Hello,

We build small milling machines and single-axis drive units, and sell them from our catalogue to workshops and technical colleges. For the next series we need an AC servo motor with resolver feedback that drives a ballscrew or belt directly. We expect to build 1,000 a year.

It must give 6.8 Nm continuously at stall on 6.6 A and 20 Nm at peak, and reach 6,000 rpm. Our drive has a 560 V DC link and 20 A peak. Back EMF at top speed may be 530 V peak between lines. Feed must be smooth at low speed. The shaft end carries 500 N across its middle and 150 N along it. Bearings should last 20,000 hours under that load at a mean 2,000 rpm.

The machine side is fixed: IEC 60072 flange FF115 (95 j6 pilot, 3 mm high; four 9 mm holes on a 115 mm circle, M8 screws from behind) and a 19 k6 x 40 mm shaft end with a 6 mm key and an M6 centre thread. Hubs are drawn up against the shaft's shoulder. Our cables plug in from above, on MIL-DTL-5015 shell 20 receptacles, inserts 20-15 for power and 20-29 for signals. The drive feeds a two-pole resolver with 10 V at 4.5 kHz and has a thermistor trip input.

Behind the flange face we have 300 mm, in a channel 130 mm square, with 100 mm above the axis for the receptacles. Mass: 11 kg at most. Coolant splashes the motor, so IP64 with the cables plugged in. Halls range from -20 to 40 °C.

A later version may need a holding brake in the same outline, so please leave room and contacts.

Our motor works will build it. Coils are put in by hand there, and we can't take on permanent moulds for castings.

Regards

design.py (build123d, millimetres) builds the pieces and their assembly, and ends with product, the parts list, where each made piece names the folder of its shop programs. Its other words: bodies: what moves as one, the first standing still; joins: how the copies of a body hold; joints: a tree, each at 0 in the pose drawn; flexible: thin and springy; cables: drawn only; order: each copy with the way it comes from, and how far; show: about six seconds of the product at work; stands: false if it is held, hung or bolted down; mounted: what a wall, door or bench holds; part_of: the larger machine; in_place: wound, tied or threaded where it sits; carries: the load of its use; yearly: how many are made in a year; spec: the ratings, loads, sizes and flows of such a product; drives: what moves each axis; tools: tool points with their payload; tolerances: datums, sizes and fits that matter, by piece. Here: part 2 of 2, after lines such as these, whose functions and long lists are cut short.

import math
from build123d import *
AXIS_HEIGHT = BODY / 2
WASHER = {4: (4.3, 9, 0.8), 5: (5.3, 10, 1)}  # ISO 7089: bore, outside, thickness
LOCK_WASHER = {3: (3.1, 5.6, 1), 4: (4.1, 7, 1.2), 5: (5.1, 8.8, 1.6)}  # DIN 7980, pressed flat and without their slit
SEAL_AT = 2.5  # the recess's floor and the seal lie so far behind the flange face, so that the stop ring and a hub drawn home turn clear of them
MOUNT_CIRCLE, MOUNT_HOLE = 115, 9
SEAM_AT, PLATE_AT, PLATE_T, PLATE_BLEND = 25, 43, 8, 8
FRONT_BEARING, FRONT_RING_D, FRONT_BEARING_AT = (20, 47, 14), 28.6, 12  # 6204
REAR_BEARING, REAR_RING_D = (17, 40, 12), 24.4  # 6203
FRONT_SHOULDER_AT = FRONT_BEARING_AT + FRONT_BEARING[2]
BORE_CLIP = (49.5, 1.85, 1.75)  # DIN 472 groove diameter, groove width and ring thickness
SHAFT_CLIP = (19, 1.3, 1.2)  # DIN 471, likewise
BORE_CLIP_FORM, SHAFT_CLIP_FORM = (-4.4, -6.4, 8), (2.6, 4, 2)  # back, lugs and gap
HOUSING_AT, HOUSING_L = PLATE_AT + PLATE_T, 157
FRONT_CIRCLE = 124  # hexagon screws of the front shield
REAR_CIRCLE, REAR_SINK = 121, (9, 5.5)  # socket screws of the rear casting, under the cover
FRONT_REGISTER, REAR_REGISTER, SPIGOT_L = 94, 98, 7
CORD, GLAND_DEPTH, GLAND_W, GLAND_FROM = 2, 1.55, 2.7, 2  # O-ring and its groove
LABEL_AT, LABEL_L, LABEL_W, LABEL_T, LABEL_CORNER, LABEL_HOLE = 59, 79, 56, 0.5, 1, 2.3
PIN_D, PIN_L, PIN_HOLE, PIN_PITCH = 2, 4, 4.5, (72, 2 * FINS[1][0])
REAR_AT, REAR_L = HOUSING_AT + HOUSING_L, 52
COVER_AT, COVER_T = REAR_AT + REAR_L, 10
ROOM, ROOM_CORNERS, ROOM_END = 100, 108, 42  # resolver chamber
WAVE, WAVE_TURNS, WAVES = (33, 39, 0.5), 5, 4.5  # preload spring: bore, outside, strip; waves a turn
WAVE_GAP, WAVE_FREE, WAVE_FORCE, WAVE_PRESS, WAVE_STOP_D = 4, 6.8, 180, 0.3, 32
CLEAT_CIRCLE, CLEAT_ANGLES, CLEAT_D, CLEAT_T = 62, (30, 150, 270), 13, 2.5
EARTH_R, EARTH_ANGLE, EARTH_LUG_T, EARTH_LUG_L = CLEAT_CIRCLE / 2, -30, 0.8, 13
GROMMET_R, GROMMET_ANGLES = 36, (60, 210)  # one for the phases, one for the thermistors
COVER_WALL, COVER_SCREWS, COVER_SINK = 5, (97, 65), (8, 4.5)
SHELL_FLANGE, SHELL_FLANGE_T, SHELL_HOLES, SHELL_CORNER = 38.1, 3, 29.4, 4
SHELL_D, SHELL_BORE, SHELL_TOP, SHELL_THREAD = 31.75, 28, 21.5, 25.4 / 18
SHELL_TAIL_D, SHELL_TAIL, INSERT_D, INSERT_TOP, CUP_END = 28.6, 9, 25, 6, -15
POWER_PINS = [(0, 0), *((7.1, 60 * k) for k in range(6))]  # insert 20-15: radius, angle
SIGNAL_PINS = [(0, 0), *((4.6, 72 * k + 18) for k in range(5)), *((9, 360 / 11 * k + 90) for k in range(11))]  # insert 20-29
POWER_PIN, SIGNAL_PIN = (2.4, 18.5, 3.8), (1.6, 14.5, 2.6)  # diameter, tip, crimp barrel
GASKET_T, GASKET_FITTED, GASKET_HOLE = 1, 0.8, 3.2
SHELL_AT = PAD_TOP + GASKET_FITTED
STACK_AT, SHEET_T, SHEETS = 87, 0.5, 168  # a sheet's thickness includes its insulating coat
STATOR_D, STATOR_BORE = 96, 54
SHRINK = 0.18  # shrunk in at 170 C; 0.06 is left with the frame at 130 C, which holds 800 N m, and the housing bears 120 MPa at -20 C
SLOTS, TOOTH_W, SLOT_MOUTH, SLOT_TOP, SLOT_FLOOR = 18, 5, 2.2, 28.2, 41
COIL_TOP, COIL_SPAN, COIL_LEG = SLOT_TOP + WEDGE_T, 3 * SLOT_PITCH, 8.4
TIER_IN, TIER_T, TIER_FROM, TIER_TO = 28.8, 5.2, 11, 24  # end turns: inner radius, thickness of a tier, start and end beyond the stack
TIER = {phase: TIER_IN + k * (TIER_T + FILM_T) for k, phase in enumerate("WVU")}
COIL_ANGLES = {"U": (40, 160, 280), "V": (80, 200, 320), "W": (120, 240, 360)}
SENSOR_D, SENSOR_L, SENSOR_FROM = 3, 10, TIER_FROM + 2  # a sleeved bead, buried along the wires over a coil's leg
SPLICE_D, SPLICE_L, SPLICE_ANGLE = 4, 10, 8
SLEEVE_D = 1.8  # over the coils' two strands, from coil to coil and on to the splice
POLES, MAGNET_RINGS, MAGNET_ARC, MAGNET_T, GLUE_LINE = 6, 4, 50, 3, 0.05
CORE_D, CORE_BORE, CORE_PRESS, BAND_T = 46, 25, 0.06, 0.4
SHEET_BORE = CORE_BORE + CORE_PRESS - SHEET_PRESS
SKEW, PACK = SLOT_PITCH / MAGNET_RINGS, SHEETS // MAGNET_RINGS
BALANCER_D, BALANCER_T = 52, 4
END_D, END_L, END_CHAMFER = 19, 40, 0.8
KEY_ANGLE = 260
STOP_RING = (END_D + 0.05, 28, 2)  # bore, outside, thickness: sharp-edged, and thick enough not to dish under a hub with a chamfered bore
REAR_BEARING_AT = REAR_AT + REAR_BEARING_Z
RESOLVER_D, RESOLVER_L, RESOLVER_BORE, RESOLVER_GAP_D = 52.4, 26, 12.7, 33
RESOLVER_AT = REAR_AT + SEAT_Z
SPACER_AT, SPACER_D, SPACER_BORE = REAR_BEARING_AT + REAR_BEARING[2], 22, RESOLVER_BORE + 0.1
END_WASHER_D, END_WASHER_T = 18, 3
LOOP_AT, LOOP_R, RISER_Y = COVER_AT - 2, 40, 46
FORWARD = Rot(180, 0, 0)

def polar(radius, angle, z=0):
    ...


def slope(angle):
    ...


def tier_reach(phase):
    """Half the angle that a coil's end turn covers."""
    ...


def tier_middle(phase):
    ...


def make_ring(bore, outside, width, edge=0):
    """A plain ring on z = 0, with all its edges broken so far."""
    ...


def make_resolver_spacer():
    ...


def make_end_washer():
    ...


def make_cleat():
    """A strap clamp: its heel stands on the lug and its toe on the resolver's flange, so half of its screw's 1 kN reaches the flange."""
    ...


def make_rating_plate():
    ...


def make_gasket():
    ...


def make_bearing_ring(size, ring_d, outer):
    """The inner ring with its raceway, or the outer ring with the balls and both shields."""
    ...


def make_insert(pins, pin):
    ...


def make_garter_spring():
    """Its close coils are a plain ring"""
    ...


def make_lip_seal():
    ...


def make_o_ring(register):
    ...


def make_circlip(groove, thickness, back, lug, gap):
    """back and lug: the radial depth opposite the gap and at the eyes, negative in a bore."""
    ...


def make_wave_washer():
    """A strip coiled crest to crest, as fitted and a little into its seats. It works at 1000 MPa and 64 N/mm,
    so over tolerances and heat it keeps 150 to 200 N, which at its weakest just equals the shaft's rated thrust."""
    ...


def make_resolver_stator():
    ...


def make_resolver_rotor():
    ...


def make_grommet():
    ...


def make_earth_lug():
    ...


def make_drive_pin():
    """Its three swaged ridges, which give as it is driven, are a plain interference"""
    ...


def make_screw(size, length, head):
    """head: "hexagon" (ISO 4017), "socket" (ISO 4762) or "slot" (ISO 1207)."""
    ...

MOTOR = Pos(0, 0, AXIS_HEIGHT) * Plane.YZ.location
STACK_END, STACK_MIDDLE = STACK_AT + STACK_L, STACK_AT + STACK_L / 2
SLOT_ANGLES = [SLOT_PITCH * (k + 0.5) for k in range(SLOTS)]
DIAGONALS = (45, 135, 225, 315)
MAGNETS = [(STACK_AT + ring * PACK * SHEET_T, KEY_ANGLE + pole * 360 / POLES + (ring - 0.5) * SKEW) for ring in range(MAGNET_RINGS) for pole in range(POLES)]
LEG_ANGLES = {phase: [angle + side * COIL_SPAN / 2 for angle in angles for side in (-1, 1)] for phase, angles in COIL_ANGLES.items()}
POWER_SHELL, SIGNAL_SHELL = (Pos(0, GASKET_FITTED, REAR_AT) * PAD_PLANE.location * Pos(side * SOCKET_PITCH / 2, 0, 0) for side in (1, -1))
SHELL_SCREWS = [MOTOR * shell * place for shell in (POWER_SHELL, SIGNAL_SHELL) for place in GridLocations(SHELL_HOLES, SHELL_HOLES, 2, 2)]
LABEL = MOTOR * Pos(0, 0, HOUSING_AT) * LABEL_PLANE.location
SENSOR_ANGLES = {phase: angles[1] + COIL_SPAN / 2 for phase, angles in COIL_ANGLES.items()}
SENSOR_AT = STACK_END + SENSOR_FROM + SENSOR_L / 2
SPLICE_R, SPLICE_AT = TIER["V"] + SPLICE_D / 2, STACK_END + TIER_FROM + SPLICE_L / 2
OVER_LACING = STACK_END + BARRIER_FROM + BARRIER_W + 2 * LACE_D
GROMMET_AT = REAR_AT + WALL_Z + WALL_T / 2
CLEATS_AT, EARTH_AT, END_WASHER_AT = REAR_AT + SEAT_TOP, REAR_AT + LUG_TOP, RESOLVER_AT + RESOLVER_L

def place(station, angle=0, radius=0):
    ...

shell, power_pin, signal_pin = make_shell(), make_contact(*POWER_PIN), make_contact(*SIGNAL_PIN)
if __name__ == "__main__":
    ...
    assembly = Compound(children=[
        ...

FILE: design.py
        place(REAR_BEARING_AT) * make_bearing_ring(REAR_BEARING, REAR_RING_D, outer=True),  # Rear bearing outer ring-1
        place(FRONT_SHOULDER_AT) * make_circlip(BORE_CLIP[0], BORE_CLIP[2], *BORE_CLIP_FORM),  # Bore circlip-1
        place(FRONT_BEARING_AT - SHAFT_CLIP[2]) * make_circlip(SHAFT_CLIP[0], SHAFT_CLIP[2], *SHAFT_CLIP_FORM),  # Shaft circlip-1
        place(SPACER_AT - WAVE_PRESS / 2) * make_wave_washer(),  # Wave washer-1
        place(SEAL_AT) * make_lip_seal(),  # Lip seal-1
        place(SEAL_AT) * make_garter_spring(),  # Seal garter-1
        place(HOUSING_AT + GLAND_FROM + GLAND_W / 2) * make_o_ring(FRONT_REGISTER),  # Front O-ring-1
        *[place(at - GLAND_FROM - GLAND_W / 2) * make_o_ring(REAR_REGISTER) for at in (REAR_AT, COVER_AT)],  # Rear O-ring
        *[place(PLATE_AT, angle, FRONT_CIRCLE / 2) * FORWARD * make_ring(*WASHER[5]) for angle in DIAGONALS],  # Front washer
        *[place(PLATE_AT - WASHER[5][2], angle, FRONT_CIRCLE / 2) * FORWARD * make_screw(5, 20, "hexagon") for angle in DIAGONALS],  # Front screw
        *[place(COVER_AT - REAR_SINK[1], angle, REAR_CIRCLE / 2) * make_screw(5, 60, "socket") for angle in DIAGONALS],  # Rear screw
        *[place(COVER_AT + COVER_T - COVER_SINK[1]) * at * make_screw(4, 16, "socket") for at in GridLocations(*COVER_SCREWS, 2, 2)],  # Cover screw
        place(SPACER_AT) * make_resolver_spacer(),  # Resolver spacer-1
        place(RESOLVER_AT) * make_resolver_rotor(),  # Resolver rotor-1
        place(RESOLVER_AT) * make_resolver_stator(),  # Resolver stator-1
        place(END_WASHER_AT) * make_end_washer(),  # End washer-1
        place(END_WASHER_AT + END_WASHER_T) * make_ring(*LOCK_WASHER[5]),  # Resolver lock washer-1
        place(END_WASHER_AT + END_WASHER_T + LOCK_WASHER[5][2]) * make_screw(5, 12, "socket"),  # Resolver screw-1
        *[place(CLEATS_AT, angle, CLEAT_CIRCLE / 2) * make_cleat() for angle in CLEAT_ANGLES],  # Cleat
        *[place(CLEATS_AT + CLEAT_T, angle, CLEAT_CIRCLE / 2) * make_ring(*LOCK_WASHER[3]) for angle in CLEAT_ANGLES],  # Cleat lock washer
        *[place(CLEATS_AT + CLEAT_T + LOCK_WASHER[3][2], angle, CLEAT_CIRCLE / 2) * make_screw(3, 8, "socket") for angle in CLEAT_ANGLES],  # Cleat screw
        *[place(GROMMET_AT, angle, GROMMET_R) * make_grommet() for angle in GROMMET_ANGLES],  # Grommet
        place(EARTH_AT, EARTH_ANGLE, EARTH_R) * Rot(0, 0, 180) * make_earth_lug(),  # Earth lug-1
        place(EARTH_AT + EARTH_LUG_T, EARTH_ANGLE, EARTH_R) * make_ring(*WASHER[4]),  # Earth washer-1
        place(EARTH_AT + EARTH_LUG_T + WASHER[4][2], EARTH_ANGLE, EARTH_R) * make_ring(*LOCK_WASHER[4]),  # Earth lock washer-1
        place(EARTH_AT + EARTH_LUG_T + WASHER[4][2] + LOCK_WASHER[4][2], EARTH_ANGLE, EARTH_R) * make_screw(4, 8, "socket"),  # Earth screw-1
        *[MOTOR * at * Pos(0, 0, -(GASKET_T + GASKET_FITTED) / 2) * make_gasket() for at in (POWER_SHELL, SIGNAL_SHELL)],  # Receptacle gasket
        MOTOR * POWER_SHELL * shell,  # Power receptacle-1
        MOTOR * POWER_SHELL * make_insert(POWER_PINS, POWER_PIN),  # Power insert-1
        *[MOTOR * POWER_SHELL * Pos(polar(*pin)) * power_pin for pin in POWER_PINS],  # Power pin
        MOTOR * SIGNAL_SHELL * shell,  # Feedback receptacle-1
        MOTOR * SIGNAL_SHELL * make_insert(SIGNAL_PINS, SIGNAL_PIN),  # Feedback insert-1
        *[MOTOR * SIGNAL_SHELL * Pos(polar(*pin)) * signal_pin for pin in SIGNAL_PINS],  # Feedback pin
        *[at * Pos(0, 0, SHELL_FLANGE_T) * make_ring(*LOCK_WASHER[3]) for at in SHELL_SCREWS],  # Receptacle lock washer
        *[at * Pos(0, 0, SHELL_FLANGE_T + LOCK_WASHER[3][2]) * Rot(0, 0, 40 * k) * make_screw(3, 10, "slot") for k, at in enumerate(SHELL_SCREWS)],  # Receptacle screw
        LABEL * make_rating_plate(),  # Rating plate-1
        *[LABEL * at * Pos(0, 0, LABEL_T) * make_drive_pin() for at in GridLocations(*PIN_PITCH, 2, 2)],  # Drive pin
    ])


def copies(name, count):
    return [f"{name}-{k + 1}" for k in range(count)]


def world(point):
    return [round(v, 3) for v in (MOTOR * Pos(point)).position]


def heading(way):
    return [round(v, 4) for v in (MOTOR * Pos(way.normalized())).position - MOTOR.position]


def lead(diameter, colour, *corners):
    """A lead through these corners, each rounded to a little over three diameters."""
    radius = 3.3 * diameter
    stops = [(corners[0], corners[1] - corners[0])]
    for before, corner, after in zip(corners, corners[1:], corners[2:]):
        into, out = (corner - before).normalized(), (after - corner).normalized()
        back = radius * slope(into.get_angle(out) / 2)
        stops += [(corner - into * back, into), (corner + out * back, out)]
    stops.append((corners[-1], corners[-1] - corners[-2]))
    return {"d": diameter, "finish": f"{colour} plastic", "through": [["frame", world(point), heading(way)] for point, way in stops]}


def coil_link(phase, first, second):
    """The sleeved wire from one coil to the next, along its tier."""
    start, end = first + tier_reach(phase), second - tier_reach(phase)
    angles = [start + (end - start) * k / 3 for k in range(4)]
    return {"d": SLEEVE_D, "finish": "white plastic", "through": [["frame", world(polar(tier_middle(phase), a, STACK_END + TIER_FROM + 3)), heading(polar(1, a + 90))] for a in angles]}


def on_coil(phase, angle, above=0):
    return polar(tier_middle(phase), angle, STACK_END + TIER_TO + above)


def in_grommet(which, across, up, station):
    return polar(GROMMET_R, GROMMET_ANGLES[which], station) + (across, up, 0)


def cup(shell, pin):
    return (shell * Pos(polar(*pin, CUP_END))).position


def rise(end, foot):
    """The last corners of a loop: back along the axis at foot, across to the pin, and up into its cup."""
    return Vector(foot.X, foot.Y, end.Z), Vector(end.X, RISER_Y, end.Z), end


def phase_lead(colour, phase, start, clear, across, up, foot, pin):
    """It climbs out of its tier between the angles start and clear, and crosses the barriers above their edges."""
    return lead(2.6, colour, on_coil(phase, start), on_coil(phase, clear, 7), in_grommet(0, across, up, REAR_AT - 5), in_grommet(0, across, up, foot.Z), foot,
                *rise(cup(POWER_SHELL, POWER_PINS[pin]), foot))


def earth_lead(pin):
    start = polar(EARTH_R, EARTH_ANGLE, EARTH_AT + 2) + polar(EARTH_LUG_L, EARTH_ANGLE - 90)
    clear, end = start + polar(9, EARTH_ANGLE - 90), cup(POWER_SHELL, POWER_PINS[pin])
    return lead(2.6, "green", start, clear, Vector(clear.X, clear.Y, LOOP_AT), polar(LOOP_R, EARTH_ANGLE, LOOP_AT), polar(ROOM / 2 - 4, 0, end.Z), *rise(end, polar(ROOM / 2, 35)))


def on_sensor(phase, side, station=SENSOR_AT + SENSOR_L / 2):
    """Over one of a bead's two leads."""
    return polar(tier_middle(phase), SENSOR_ANGLES[phase], station) + polar(0.75 * side, SENSOR_ANGLES[phase] + 90)


def sensor_link(first, second):
    return lead(1.4, "yellow", on_sensor(first, 1), on_sensor(first, 1, OVER_LACING), on_sensor(second, -1, OVER_LACING), on_sensor(second, -1))


def sensor_lead(phase, side, pin):
    end, over = cup(SIGNAL_SHELL, SIGNAL_PINS[pin]), OVER_LACING + 3
    foot = Vector(end.X, 38 + 2 * side, LOOP_AT + 3.5 + side)
    return lead(1.4, "yellow", on_sensor(phase, side), on_sensor(phase, side, over), in_grommet(1, side, 0, over), in_grommet(1, side, 0, foot.Z), foot, Vector(foot.X, foot.Y, end.Z), end)


def resolver_lead(k, colour, pin):
    angle, at = 136 - 3 * k, END_WASHER_AT - 6
    out, foot = polar(RESOLVER_D / 2 + 4.5, angle, at), polar(LOOP_R, angle, LOOP_AT)
    return lead(1, colour, polar(RESOLVER_D / 2, angle, at), out, Vector(out.X, out.Y, LOOP_AT), foot, *rise(cup(SIGNAL_SHELL, SIGNAL_PINS[pin]), foot))


def star_tail(phase, start, seat, above):
    """The sleeved wire from a phase's last coil along its tier, over the lacing, and down into the splice, where the three stand in a triangle."""
    end = polar(SPLICE_R, SPLICE_ANGLE, SPLICE_AT + SPLICE_L / 2) + polar(0.6 * SLEEVE_D, SPLICE_ANGLE + seat)
    along = [on_coil(phase, angle, above) for angle in range(start, SPLICE_ANGLE + 345, 25)]
    return lead(SLEEVE_D, "white", on_coil(phase, start), *along, Vector(end.X, end.Y, along[-1].Z), end)


STATOR_SHEETS, ROTOR_SHEETS = copies("Stator sheet", SHEETS), copies("Rotor sheet", SHEETS)
PACKS = [ROTOR_SHEETS[k:k + PACK] for k in range(0, SHEETS, PACK)]
MAGNET_COPIES = [f"{'South' if k % 2 else 'North'} magnet-{k // 2 + 1}" for k in range(len(MAGNETS))]
PHASE_COILS = {phase: [f"Coil {phase}-1", f"Sensed coil {phase}-1", f"Coil {phase}-2"] for phase in COIL_ANGLES}
COILS = {coil: angle for phase, angles in COIL_ANGLES.items() for coil, angle in zip(PHASE_COILS[phase], angles)}
BARRIERS = {"Inner": "W", "Outer": "V", "Earth": "U"}
KNEES = {phase: list(zip(copies(f"{tier} knee barrier", 12), 2 * LEG_ANGLES[phase])) for tier, phase in (("Inner", "V"), ("Outer", "U"))}
POWER_PARTS = ["Power receptacle-1", "Power insert-1", *copies("Power pin", len(POWER_PINS))]
FEEDBACK_PARTS = ["Feedback receptacle-1", "Feedback insert-1", *copies("Feedback pin", len(SIGNAL_PINS))]
POWER_NAME, FEEDBACK_NAME = "box receptacle CA3102E20-15P-F80, 7 crimp pins, 700 V 23 A", "box receptacle CA3102E20-29P-F80, 17 crimp pins, 500 V 13 A"
SEAL_NAME = "radial shaft seal DIN 3760 AS 20 x 35 x 7 FKM"
RESOLVER_NAME = "frameless brushless resolver size 21, two-pole, 10 V 4.5 kHz, ratio 0.5"
WIRE_NAME = "enamelled copper winding wire 0.71 mm, class H, 2 strands x 40 turns, 530 V 6.6 A"
BLACK = "#2b282d paint"
REAR, FRONT, UP, SIDE = [1, 0, 0], [-1, 0, 0], [0, 0, 1], [0, -1, 0]


def coil_in(slot):
    return next(coil for coil, angle in COILS.items() if abs(abs((angle - slot + 180) % 360 - 180) - COIL_SPAN / 2) < 1)


def put(names, way, travel):
    return {"put": [names] if isinstance(names, str) else names, "from": way, "travel": travel}


def stack(name, sheets):
    return {"group": name, "steps": [{"put": sheets[:1]}, *[put(sheet, REAR, 2) for sheet in sheets[1:]]]}


def wind(phase):
    wedges = [wedge for wedge, angle in zip(copies("Slot wedge", SLOTS), SLOT_ANGLES) if coil_in(angle) in PHASE_COILS[phase]]
    return put(wedges, FRONT, 120), {"put": PHASE_COILS[phase], "in_place": "wound"}


def insulate(phase, tier):
    """Film is laid on the knees of that phase, and a barrier inside its end turns, before the next is wound."""
    knees = [{"put": [copy], "path": [heading(polar(-1, angle)), [30 if k >= 6 else -30, 0, 0]]} for k, (copy, angle) in enumerate(KNEES[phase])]
    return *knees, put(f"{tier} barrier-1", FRONT, 25), put(f"{tier} barrier-2", REAR, 25)


product = {
    "name": "Hauser AC servo motor",
    "yearly": 1000,
    "pieces": {
        "Front shield": {"folder": "front_shield", "material": "aluminium A356", "finish": BLACK},
        "Housing": {"folder": "housing", "material": "aluminium 6063-T6", "finish": BLACK},
        "Rear casting": {"folder": "rear_casting", "material": "aluminium A356", "finish": BLACK},
        "Cover": {"folder": "cover", "material": "aluminium A356", "finish": BLACK},
        "Shaft": {"folder": "shaft", "material": "steel C45", "finish": "steel"},
        "Stop ring": {"folder": "stop_ring", "material": "alloy steel 42CrMo4", "finish": "blackened steel"},
        # The stator's strip is EN 10106, fully processed, and comes with its C5 insulating coat. The rotor's flux is steady, so plain phosphated sheet serves there.
        "Stator sheet": {"folder": "stator_sheet", "material": "electrical steel M400-50A", "finish": "steel"},
        "Rotor sheet": {"folder": "rotor_sheet", "material": "steel DC01", "finish": "steel"},
        "Slot liner": {"folder": "slot_liner", "material": "PET", "finish": "white plastic"},
        "Slot wedge": {"folder": "slot_wedge", "material": "PET", "finish": "#d9c58a plastic"},
        "Inner barrier": {"folder": "inner_barrier", "material": "PET", "finish": "white plastic"},
        "Outer barrier": {"folder": "outer_barrier", "material": "PET", "finish": "white plastic"},
        "Earth barrier": {"folder": "earth_barrier", "material": "PET", "finish": "white plastic"},
        "Inner knee barrier": {"folder": "inner_knee_barrier", "material": "PET", "finish": "white plastic"},
        "Outer knee barrier": {"folder": "outer_knee_barrier", "material": "PET", "finish": "white plastic"},
        "Balancing plate": {"folder": "balancing_plate", "material": "brass C360", "finish": "brass"},
        "Resolver spacer": {"folder": "resolver_spacer", "material": "stainless steel 303", "finish": "stainless steel"},
        "End washer": {"folder": "end_washer", "material": "stainless steel 303", "finish": "stainless steel"},
        "Cleat": {"folder": "cleat", "material": "alloy steel 42CrMo4", "finish": "blackened steel"},
        "Receptacle gasket": {"folder": "receptacle_gasket", "material": "rubber NBR", "finish": "black rubber"},
        "Rating plate": {"folder": "rating_plate", "material": "aluminium 5052-H32", "finish": "aluminium"},
        # Only the wire is bought; the maker winds the coils
        **{f"{coil} {phase}": {"bought": WIRE_NAME, "material": "copper", "finish": "copper", "grams": 100} for coil in ("Coil", "Sensed coil") for phase in TIER},
        "Lacing": {"bought": "polyester lacing cord 1 mm", "material": "fabric", "finish": "#d8c9a3 plastic", "grams": 0.1},
        "Thermistor": {"bought": "PTC thermistor bead of a DIN 44082 triplet, 130 C, 2.5 V, double sleeved for reinforced insulation, 4 kV test", "material": "silicone", "finish": "black plastic", "grams": 0.15},
        "Star splice": {"bought": "insulated closed-end crimp splice 2.5 mm2", "material": "copper", "finish": "white plastic", "grams": 1},
        "North magnet": {"bought": "NdFeB arc magnet N35UH 52 x 46 x 21, 50 deg, north outward", "material": "steel", "finish": "nickel", "grams": 10},
        "South magnet": {"bought": "NdFeB arc magnet N35UH 52 x 46 x 21, 50 deg, south outward", "material": "steel", "finish": "nickel", "grams": 10},
        "Rotor band": {"bought": "resin-impregnated glass banding tape, class H", "material": "fabric", "finish": "#b9a05a plastic", "grams": 11},
        # Both bearings are 2Z C3, greased for life; their balls and shields go with the outer ring
        "Front bearing inner ring": {"bought": "BEARING 6204"},
        "Front bearing outer ring": {"bought": "BEARING 6204"},
        "Rear bearing inner ring": {"bought": "BEARING 6203"},
        "Rear bearing outer ring": {"bought": "BEARING 6203"},
        "Bore circlip": {"bought": "circlip DIN 472 47 x 1.75", "material": "spring steel", "finish": "blackened steel", "grams": 7, "flexible": True},
        "Shaft circlip": {"bought": "circlip DIN 471 20 x 1.2", "material": "spring steel", "finish": "blackened steel", "grams": 1.4, "flexible": True},
        "Wave washer": {"bought": f"crest-to-crest wave spring {WAVE[0]} x {WAVE[1]} x {WAVE[2]}, {WAVE_TURNS} turns of {WAVES} waves, free height {WAVE_FREE}, {WAVE_FORCE} N at {WAVE_GAP}",
                        "material": "spring steel", "finish": "blackened steel", "grams": 6.6, "flexible": True},
        "Lip seal": {"bought": SEAL_NAME, "material": "rubber FKM", "finish": "#232838 rubber", "grams": 7.5},
        "Seal garter": {"bought": SEAL_NAME, "material": "stainless steel 304", "finish": "stainless steel", "grams": 0.5},
        "Front O-ring": {"bought": "ORING 90x2", "material": "rubber FKM"},
        "Rear O-ring": {"bought": "ORING 94x2", "material": "rubber FKM"},
        # Front, rear and cover screws are set with thread locker.
        "Front screw": {"bought": "ISO4017 M5x20", "finish": "blackened steel"},
        "Front washer": {"bought": "ISO7089 M5", "finish": "blackened steel"},
        "Rear screw": {"bought": "ISO4762 M5x60"},
        "Cover screw": {"bought": "ISO4762 M4x16"},
        "Resolver stator": {"bought": RESOLVER_NAME, "material": "steel", "finish": "stainless steel", "grams": 130},
        "Resolver rotor": {"bought": RESOLVER_NAME, "material": "steel", "finish": "copper", "grams": 70},
        "Resolver screw": {"bought": "ISO4762 M5x12"},
        "Cleat screw": {"bought": "ISO4762 M3x8"},
        "Grommet": {"bought": "open grommet 7 x 10 x 3, silicone", "material": "silicone", "finish": "black rubber", "grams": 0.6},
        "Earth lug": {"bought": "ring terminal DIN 46234 4-2.5", "material": "copper", "finish": "tin", "grams": 1},
        "Earth washer": {"bought": "ISO7089 M4"},
        "Earth screw": {"bought": "ISO4762 M4x8"},
        # The shells are plated and chromated olive drab
        "Power receptacle": {"bought": POWER_NAME, "material": "aluminium", "finish": "#96866e paint", "grams": 22},
        "Power insert": {"bought": POWER_NAME, "material": "rubber CR", "finish": "#3a322e rubber", "grams": 9},
        "Power pin": {"bought": POWER_NAME, "material": "brass", "finish": "silver", "grams": 1.6},
        "Feedback receptacle": {"bought": FEEDBACK_NAME, "material": "aluminium", "finish": "#96866e paint", "grams": 22},
        "Feedback insert": {"bought": FEEDBACK_NAME, "material": "rubber CR", "finish": "#3a322e rubber", "grams": 9},
        "Feedback pin": {"bought": FEEDBACK_NAME, "material": "brass", "finish": "silver", "grams": 0.7},
        **{f"{under} lock washer": {"bought": f"lock washer DIN 7980 {size}", "material": "spring steel", "finish": "blackened steel", "grams": grams}
           for under, size, grams in (("Receptacle", 3, 0.1), ("Cleat", 3, 0.1), ("Earth", 4, 0.2), ("Resolver", 5, 0.4))},
        "Receptacle screw": {"bought": "slotted cheese head screw ISO 1207 M3x10", "material": "steel", "finish": "blackened steel", "grams": 0.8,
                             "threads": [{"male": True, "d": 3, "pitch": 0.5, "from": [0, 0, 0], "to": [0, 0, -10]}]},
        "Drive pin": {"bought": "round head grooved pin ISO 8746 2 x 4", "material": "stainless steel 304", "finish": "stainless steel", "grams": 0.2},
        "Key": {"bought": "parallel key DIN 6885 A 6 x 6 x 32", "material": "steel C45", "finish": "steel", "grams": 9},
    },
    "bodies": {
        "frame": ["Housing-1"],
        "rotor": ["Shaft-1", "Key-1", *ROTOR_SHEETS, *copies("Balancing plate", 2), *MAGNET_COPIES, "Rotor band-1", "Front bearing inner ring-1", "Rear bearing inner ring-1",
                  "Shaft circlip-1", "Stop ring-1", "Resolver spacer-1", "Resolver rotor-1", "End washer-1", "Resolver lock washer-1", "Resolver screw-1"],
    },
    "joins": [
        *[[a, b, "glue"] for a, b in zip(STATOR_SHEETS, STATOR_SHEETS[1:])],  # a few drops of stacking adhesive on each sheet
        *[[sheet, "Housing-1", "press"] for sheet in STATOR_SHEETS],  # shrunk in, up to the shoulder
        *[[f"Slot {piece}-{k + 1}", coil_in(angle), "glue"] for piece in ("liner", "wedge") for k, angle in enumerate(SLOT_ANGLES)],
        *[[liner, STATOR_SHEETS[SHEETS // 2], "glue"] for liner in copies("Slot liner", SLOTS)],
        *[[f"{tier} barrier-{k}", f"Coil {phase}-1", "glue"] for tier, phase in BARRIERS.items() for k in (1, 2)],
        *[[copy, coil_in(angle), "glue"] for knees in KNEES.values() for copy, angle in knees],
        *[[tie, f"Earth barrier-{1 + 2 * k // SLOTS}", "tie"] for k, tie in enumerate(copies("Lacing", SLOTS))],
        *[[bead, f"Sensed coil {phase}-1", "glue"] for bead, phase in zip(copies("Thermistor", 3), SENSOR_ANGLES)],
        ["Star splice-1", "Inner barrier-2", "glue"],
        # Each rotor pack is bonded on a keyed mandrel with heat-cured class H epoxy, so that it is broached, carried and pressed on as one.
        *[[a, b, "glue"] for pack in PACKS for a, b in zip(pack, pack[1:])],
        *[[piece, "Shaft-1", "press"] for piece in (*ROTOR_SHEETS, *copies("Balancing plate", 2), "Front bearing inner ring-1", "Rear bearing inner ring-1", "Key-1")],
        *[[copy, PACKS[k // POLES][PACK // 2], "glue"] for k, copy in enumerate(MAGNET_COPIES)],
        *[[copy, "Rotor band-1", "glue"] for copy in MAGNET_COPIES],
        ["Front bearing outer ring-1", "Front shield-1", "press"], ["Lip seal-1", "Front shield-1", "press"],
        ["Bore circlip-1", "Front shield-1", "snap"], ["Shaft circlip-1", "Shaft-1", "snap"], ["Stop ring-1", "Shaft-1", "glue"], *[[grommet, "Rear casting-1", "snap"] for grommet in copies("Grommet", 2)],
        *[[pin, "Housing-1", "press"] for pin in copies("Drive pin", 4)],
    ],
    "joints": [{"name": "shaft", "type": "hinge", "on": "frame", "moves": "rotor", "at": [FRONT_BEARING_AT, 0, AXIS_HEIGHT], "axis": [1, 0, 0]}],
    "drives": [{"joint": "shaft", "by": ["Coil W-1", "North magnet-1"], "rated": 6.8, "peak": 20, "speed": 36000, "brake": False}],
    "tools": [{"on": "Shaft-1", "at": [-END_L / 2, 0, AXIS_HEIGHT], "payload_kg": 51}],
    # The drive stands in its own cabinet; it holds the fuses, the current limit and the stop circuit, and its cables plug onto the two receptacles.
    # Phases: the drive's 560 V link, 6.6 A steady and 20 A peak. Power pins 3, 7 and 1 for U, V and W, leads of 1.5 mm2 (black, red, blue), three coils in series each, star splice.
    # Earth: power pin 2, a green lead of 1.5 mm2, the lug on the rear casting. Power pins 4 to 6 stay free; no brake is fitted.
    # Resolver: the drive's 10 V 4.5 kHz, 50 mA. Three twisted pairs to the feedback pins: excitation (white), cosine (red, black), sine (yellow, blue), laid side by side
    # Thermistors: the drive's trip input, 2.5 V, 2 mA. One bead in each phase, in series; their yellow leads lie in silicone glass sleeves and reach the feedback pins through their own grommet.
    # Each lead is crimped to its pin on the bench; the pins click into the keyed inserts from behind, and an extraction tool frees them for service.
    "cables": [
        phase_lead("black", "U", 24, 42, 1.35, 0.8, Vector(35.5, 19.5, LOOP_AT), 2),
        phase_lead("red", "V", 97, 80, -1.35, 0.8, Vector(32.5, 18, LOOP_AT + 4), 6),
        phase_lead("blue", "W", 122, 96, 0, -1.55, Vector(29.5, 16, LOOP_AT - 4), 0),
        earth_lead(1),
        *[coil_link(phase, first, second) for phase, angles in COIL_ANGLES.items() for first, second in zip(angles, angles[1:])],
        star_tail("U", 288, -90, 6), star_tail("V", 328, 30, 8), star_tail("W", 347, 150, 8),
        sensor_lead("U", -1, 15), sensor_link("U", "V"), sensor_link("V", "W"), sensor_lead("W", 1, 14),
        *[resolver_lead(k, colour, pin) for k, (colour, pin) in enumerate((("white", 9), ("white", 8), ("red", 10), ("black", 3), ("yellow", 11), ("blue", 12)))],
    ],
    "order": [
        stack("core", STATOR_SHEETS),
        *[stack(f"pack {k + 1}", pack) for k, pack in enumerate(PACKS)],

        {"group": "stator", "steps": [
            {"put": ["@core"]},
            put(copies("Slot liner", SLOTS), REAR, 95),
            *wind("U"), *insulate("U", "Outer"), *wind("V"), *insulate("V", "Inner"), *wind("W"),
            put("Earth barrier-1", FRONT, 25), put("Earth barrier-2", REAR, 25),
            put([*copies("Thermistor", 3), "Star splice-1"], REAR, 20),
            {"put": copies("Lacing", SLOTS), "in_place": "tied"},
        ]},
        {"group": "rotor", "steps": [
            {"put": ["Shaft-1"]},
            put("Balancing plate-1", REAR, 165),
            *[put(f"@pack {k + 1}", REAR, 160 - k * PACK * SHEET_T) for k in range(MAGNET_RINGS)],  # each pack is warmed to 120 C and pressed home
            put("Balancing plate-2", REAR, 80),
            # A Hall probe reads each magnet's pole before it is set between its ribs.
            *[put(copy, heading(polar(1, angle)), 15) for copy, (_, angle) in zip(MAGNET_COPIES, MAGNETS)],
            {"put": ["Rotor band-1"], "in_place": "wound"},
            put(["Rear bearing inner ring-1", "Rear bearing outer ring-1"], REAR, 50),
        ]},
        {"group": "drive end", "steps": [
            {"put": ["Front shield-1"]},
            put(["Front bearing inner ring-1", "Front bearing outer ring-1"], REAR, 55),
            put("Bore circlip-1", REAR, 40), put("Front O-ring-1", REAR, 10),
            put("@rotor", REAR, 105),
            put("Shaft circlip-1", FRONT, 55), put(["Lip seal-1", "Seal garter-1"], FRONT, 55), put("Stop ring-1", FRONT, 45),
        ]},
        {"group": "rear end", "steps": [{"put": ["Rear casting-1"]}, put(copies("Grommet", 2), REAR, 55), put("Rear O-ring-1", FRONT, 10), put("Wave washer-1", FRONT, 20)]},
        {"group": "lid", "steps": [{"put": ["Cover-1"]}, put("Rear O-ring-2", FRONT, 10)]},
        {"put": ["Housing-1"]},
        put("@stator", REAR, 155),  # within 5 degrees is near enough, since the resolver is turned to zero afterwards
        # Against the magnets' pull, the rotor is led in between centres, by the holes in its ends. The tail's centre reaches through the rear casting and holds until that is seated.
        put("@drive end", FRONT, 200),
        *[{"put": [f"Front {piece}-{k + 1}"], "path": [[-back, 0, 0], [20 * v for v in heading(polar(1, angle))]]} for piece, back in (("washer", 3), ("screw", 22)) for k, angle in enumerate(DIAGONALS)],
        put("@rear end", REAR, 50), put(copies("Rear screw", 4), REAR, 70),
        put("Resolver spacer-1", REAR, 50), put(["Resolver rotor-1", "Resolver stator-1"], REAR, 45), put("End washer-1", REAR, 20), put("Resolver lock washer-1", REAR, 20), put("Resolver screw-1", REAR, 30),
        *[{"put": [f"Cleat-{k + 1}"], "path": [[3 * v for v in heading(polar(1, angle))], [45, 0, 0]]} for k, angle in enumerate(CLEAT_ANGLES)],
        put(copies("Cleat lock washer", 3), REAR, 45), put(copies("Cleat screw", 3), REAR, 45),
        put("Earth lug-1", REAR, 45), put("Earth washer-1", REAR, 45), put("Earth lock washer-1", REAR, 45), put("Earth screw-1", REAR, 45),
        put(copies("Receptacle gasket", 2), UP, 10), put(POWER_PARTS, UP, 25), put(FEEDBACK_PARTS, UP, 25),
        put(copies("Receptacle lock washer", 8), UP, 25), put(copies("Receptacle screw", 8), UP, 30),
        put("@lid", REAR, 15), put(copies("Cover screw", 4), REAR, 25),
        put("Rating plate-1", SIDE, 10), put(copies("Drive pin", 4), SIDE, 10),
        put("Key-1", heading(polar(1, KEY_ANGLE)), 10),
    ],
    "show": [
        {"move": {"shaft": 180}, "seconds": 1}, {"move": {"shaft": 90}, "seconds": 0.7}, {"move": {"shaft": 1170}, "seconds": 2.5, "steady": True}, {"move": {"shaft": 0}, "seconds": 2},
    ],
    "tolerances": {
        "Rotor sheet": {"features": [{"at": [SHEET_BORE / 2, 0, SHEET_T / 2], "size": "JS9"}]},  # the broach's usual band, centred, so that no pack is loose on its seat
        "Stop ring": {"features": [{"at": [STOP_RING[0] / 2, 0, STOP_RING[2] / 2], "size": [0, 0.03]}]},  # it slides over the shaft end, yet covers the shoulder
        # Housing and plates grow away from the steel in them; these bands keep both fits tight in a hot motor.
        "Stator sheet": {"features": [{"at": [(STATOR_D + SHRINK) / 2, 0, SHEET_T / 2], "size": [-0.05, 0.05]}]},
        "Housing": {"features": [{"at": [STATOR_D / 2, 0, STACK_MIDDLE - HOUSING_AT], "size": "JS7"}]},
        "Balancing plate": {"features": [{"at": [CORE_BORE / 2, 0, BALANCER_T / 2], "size": "JS7"}]},
    },
    "stands": False,
    "mounted": ["Front shield-1"],
    "part_of": "machine axis",
    "carries": [{"on": ["Shaft-1"], "newtons": 500}],
    "spec": {
        "size": [END_L + COVER_AT + COVER_T, None, AXIS_HEIGHT + SHELL_AT + SHELL_TOP],
        "grams": 9300,
        "volts": 530, "ip": 64,
        "mates": [["Front shield-1", f"PCD {MOUNT_CIRCLE}"], ["Shaft-1", "M6"]],
        "loads": [{"joint": "shaft", "newton_metres": 20}, {"on": "Shaft-1", "newtons": 500, "way": [0, 0, -1], "at": [-END_L / 2, 0, AXIS_HEIGHT]},
                  {"on": "Shaft-1", "newtons": 150, "way": [1, 0, 0], "at": [-END_L, 0, AXIS_HEIGHT]}],
    },
}
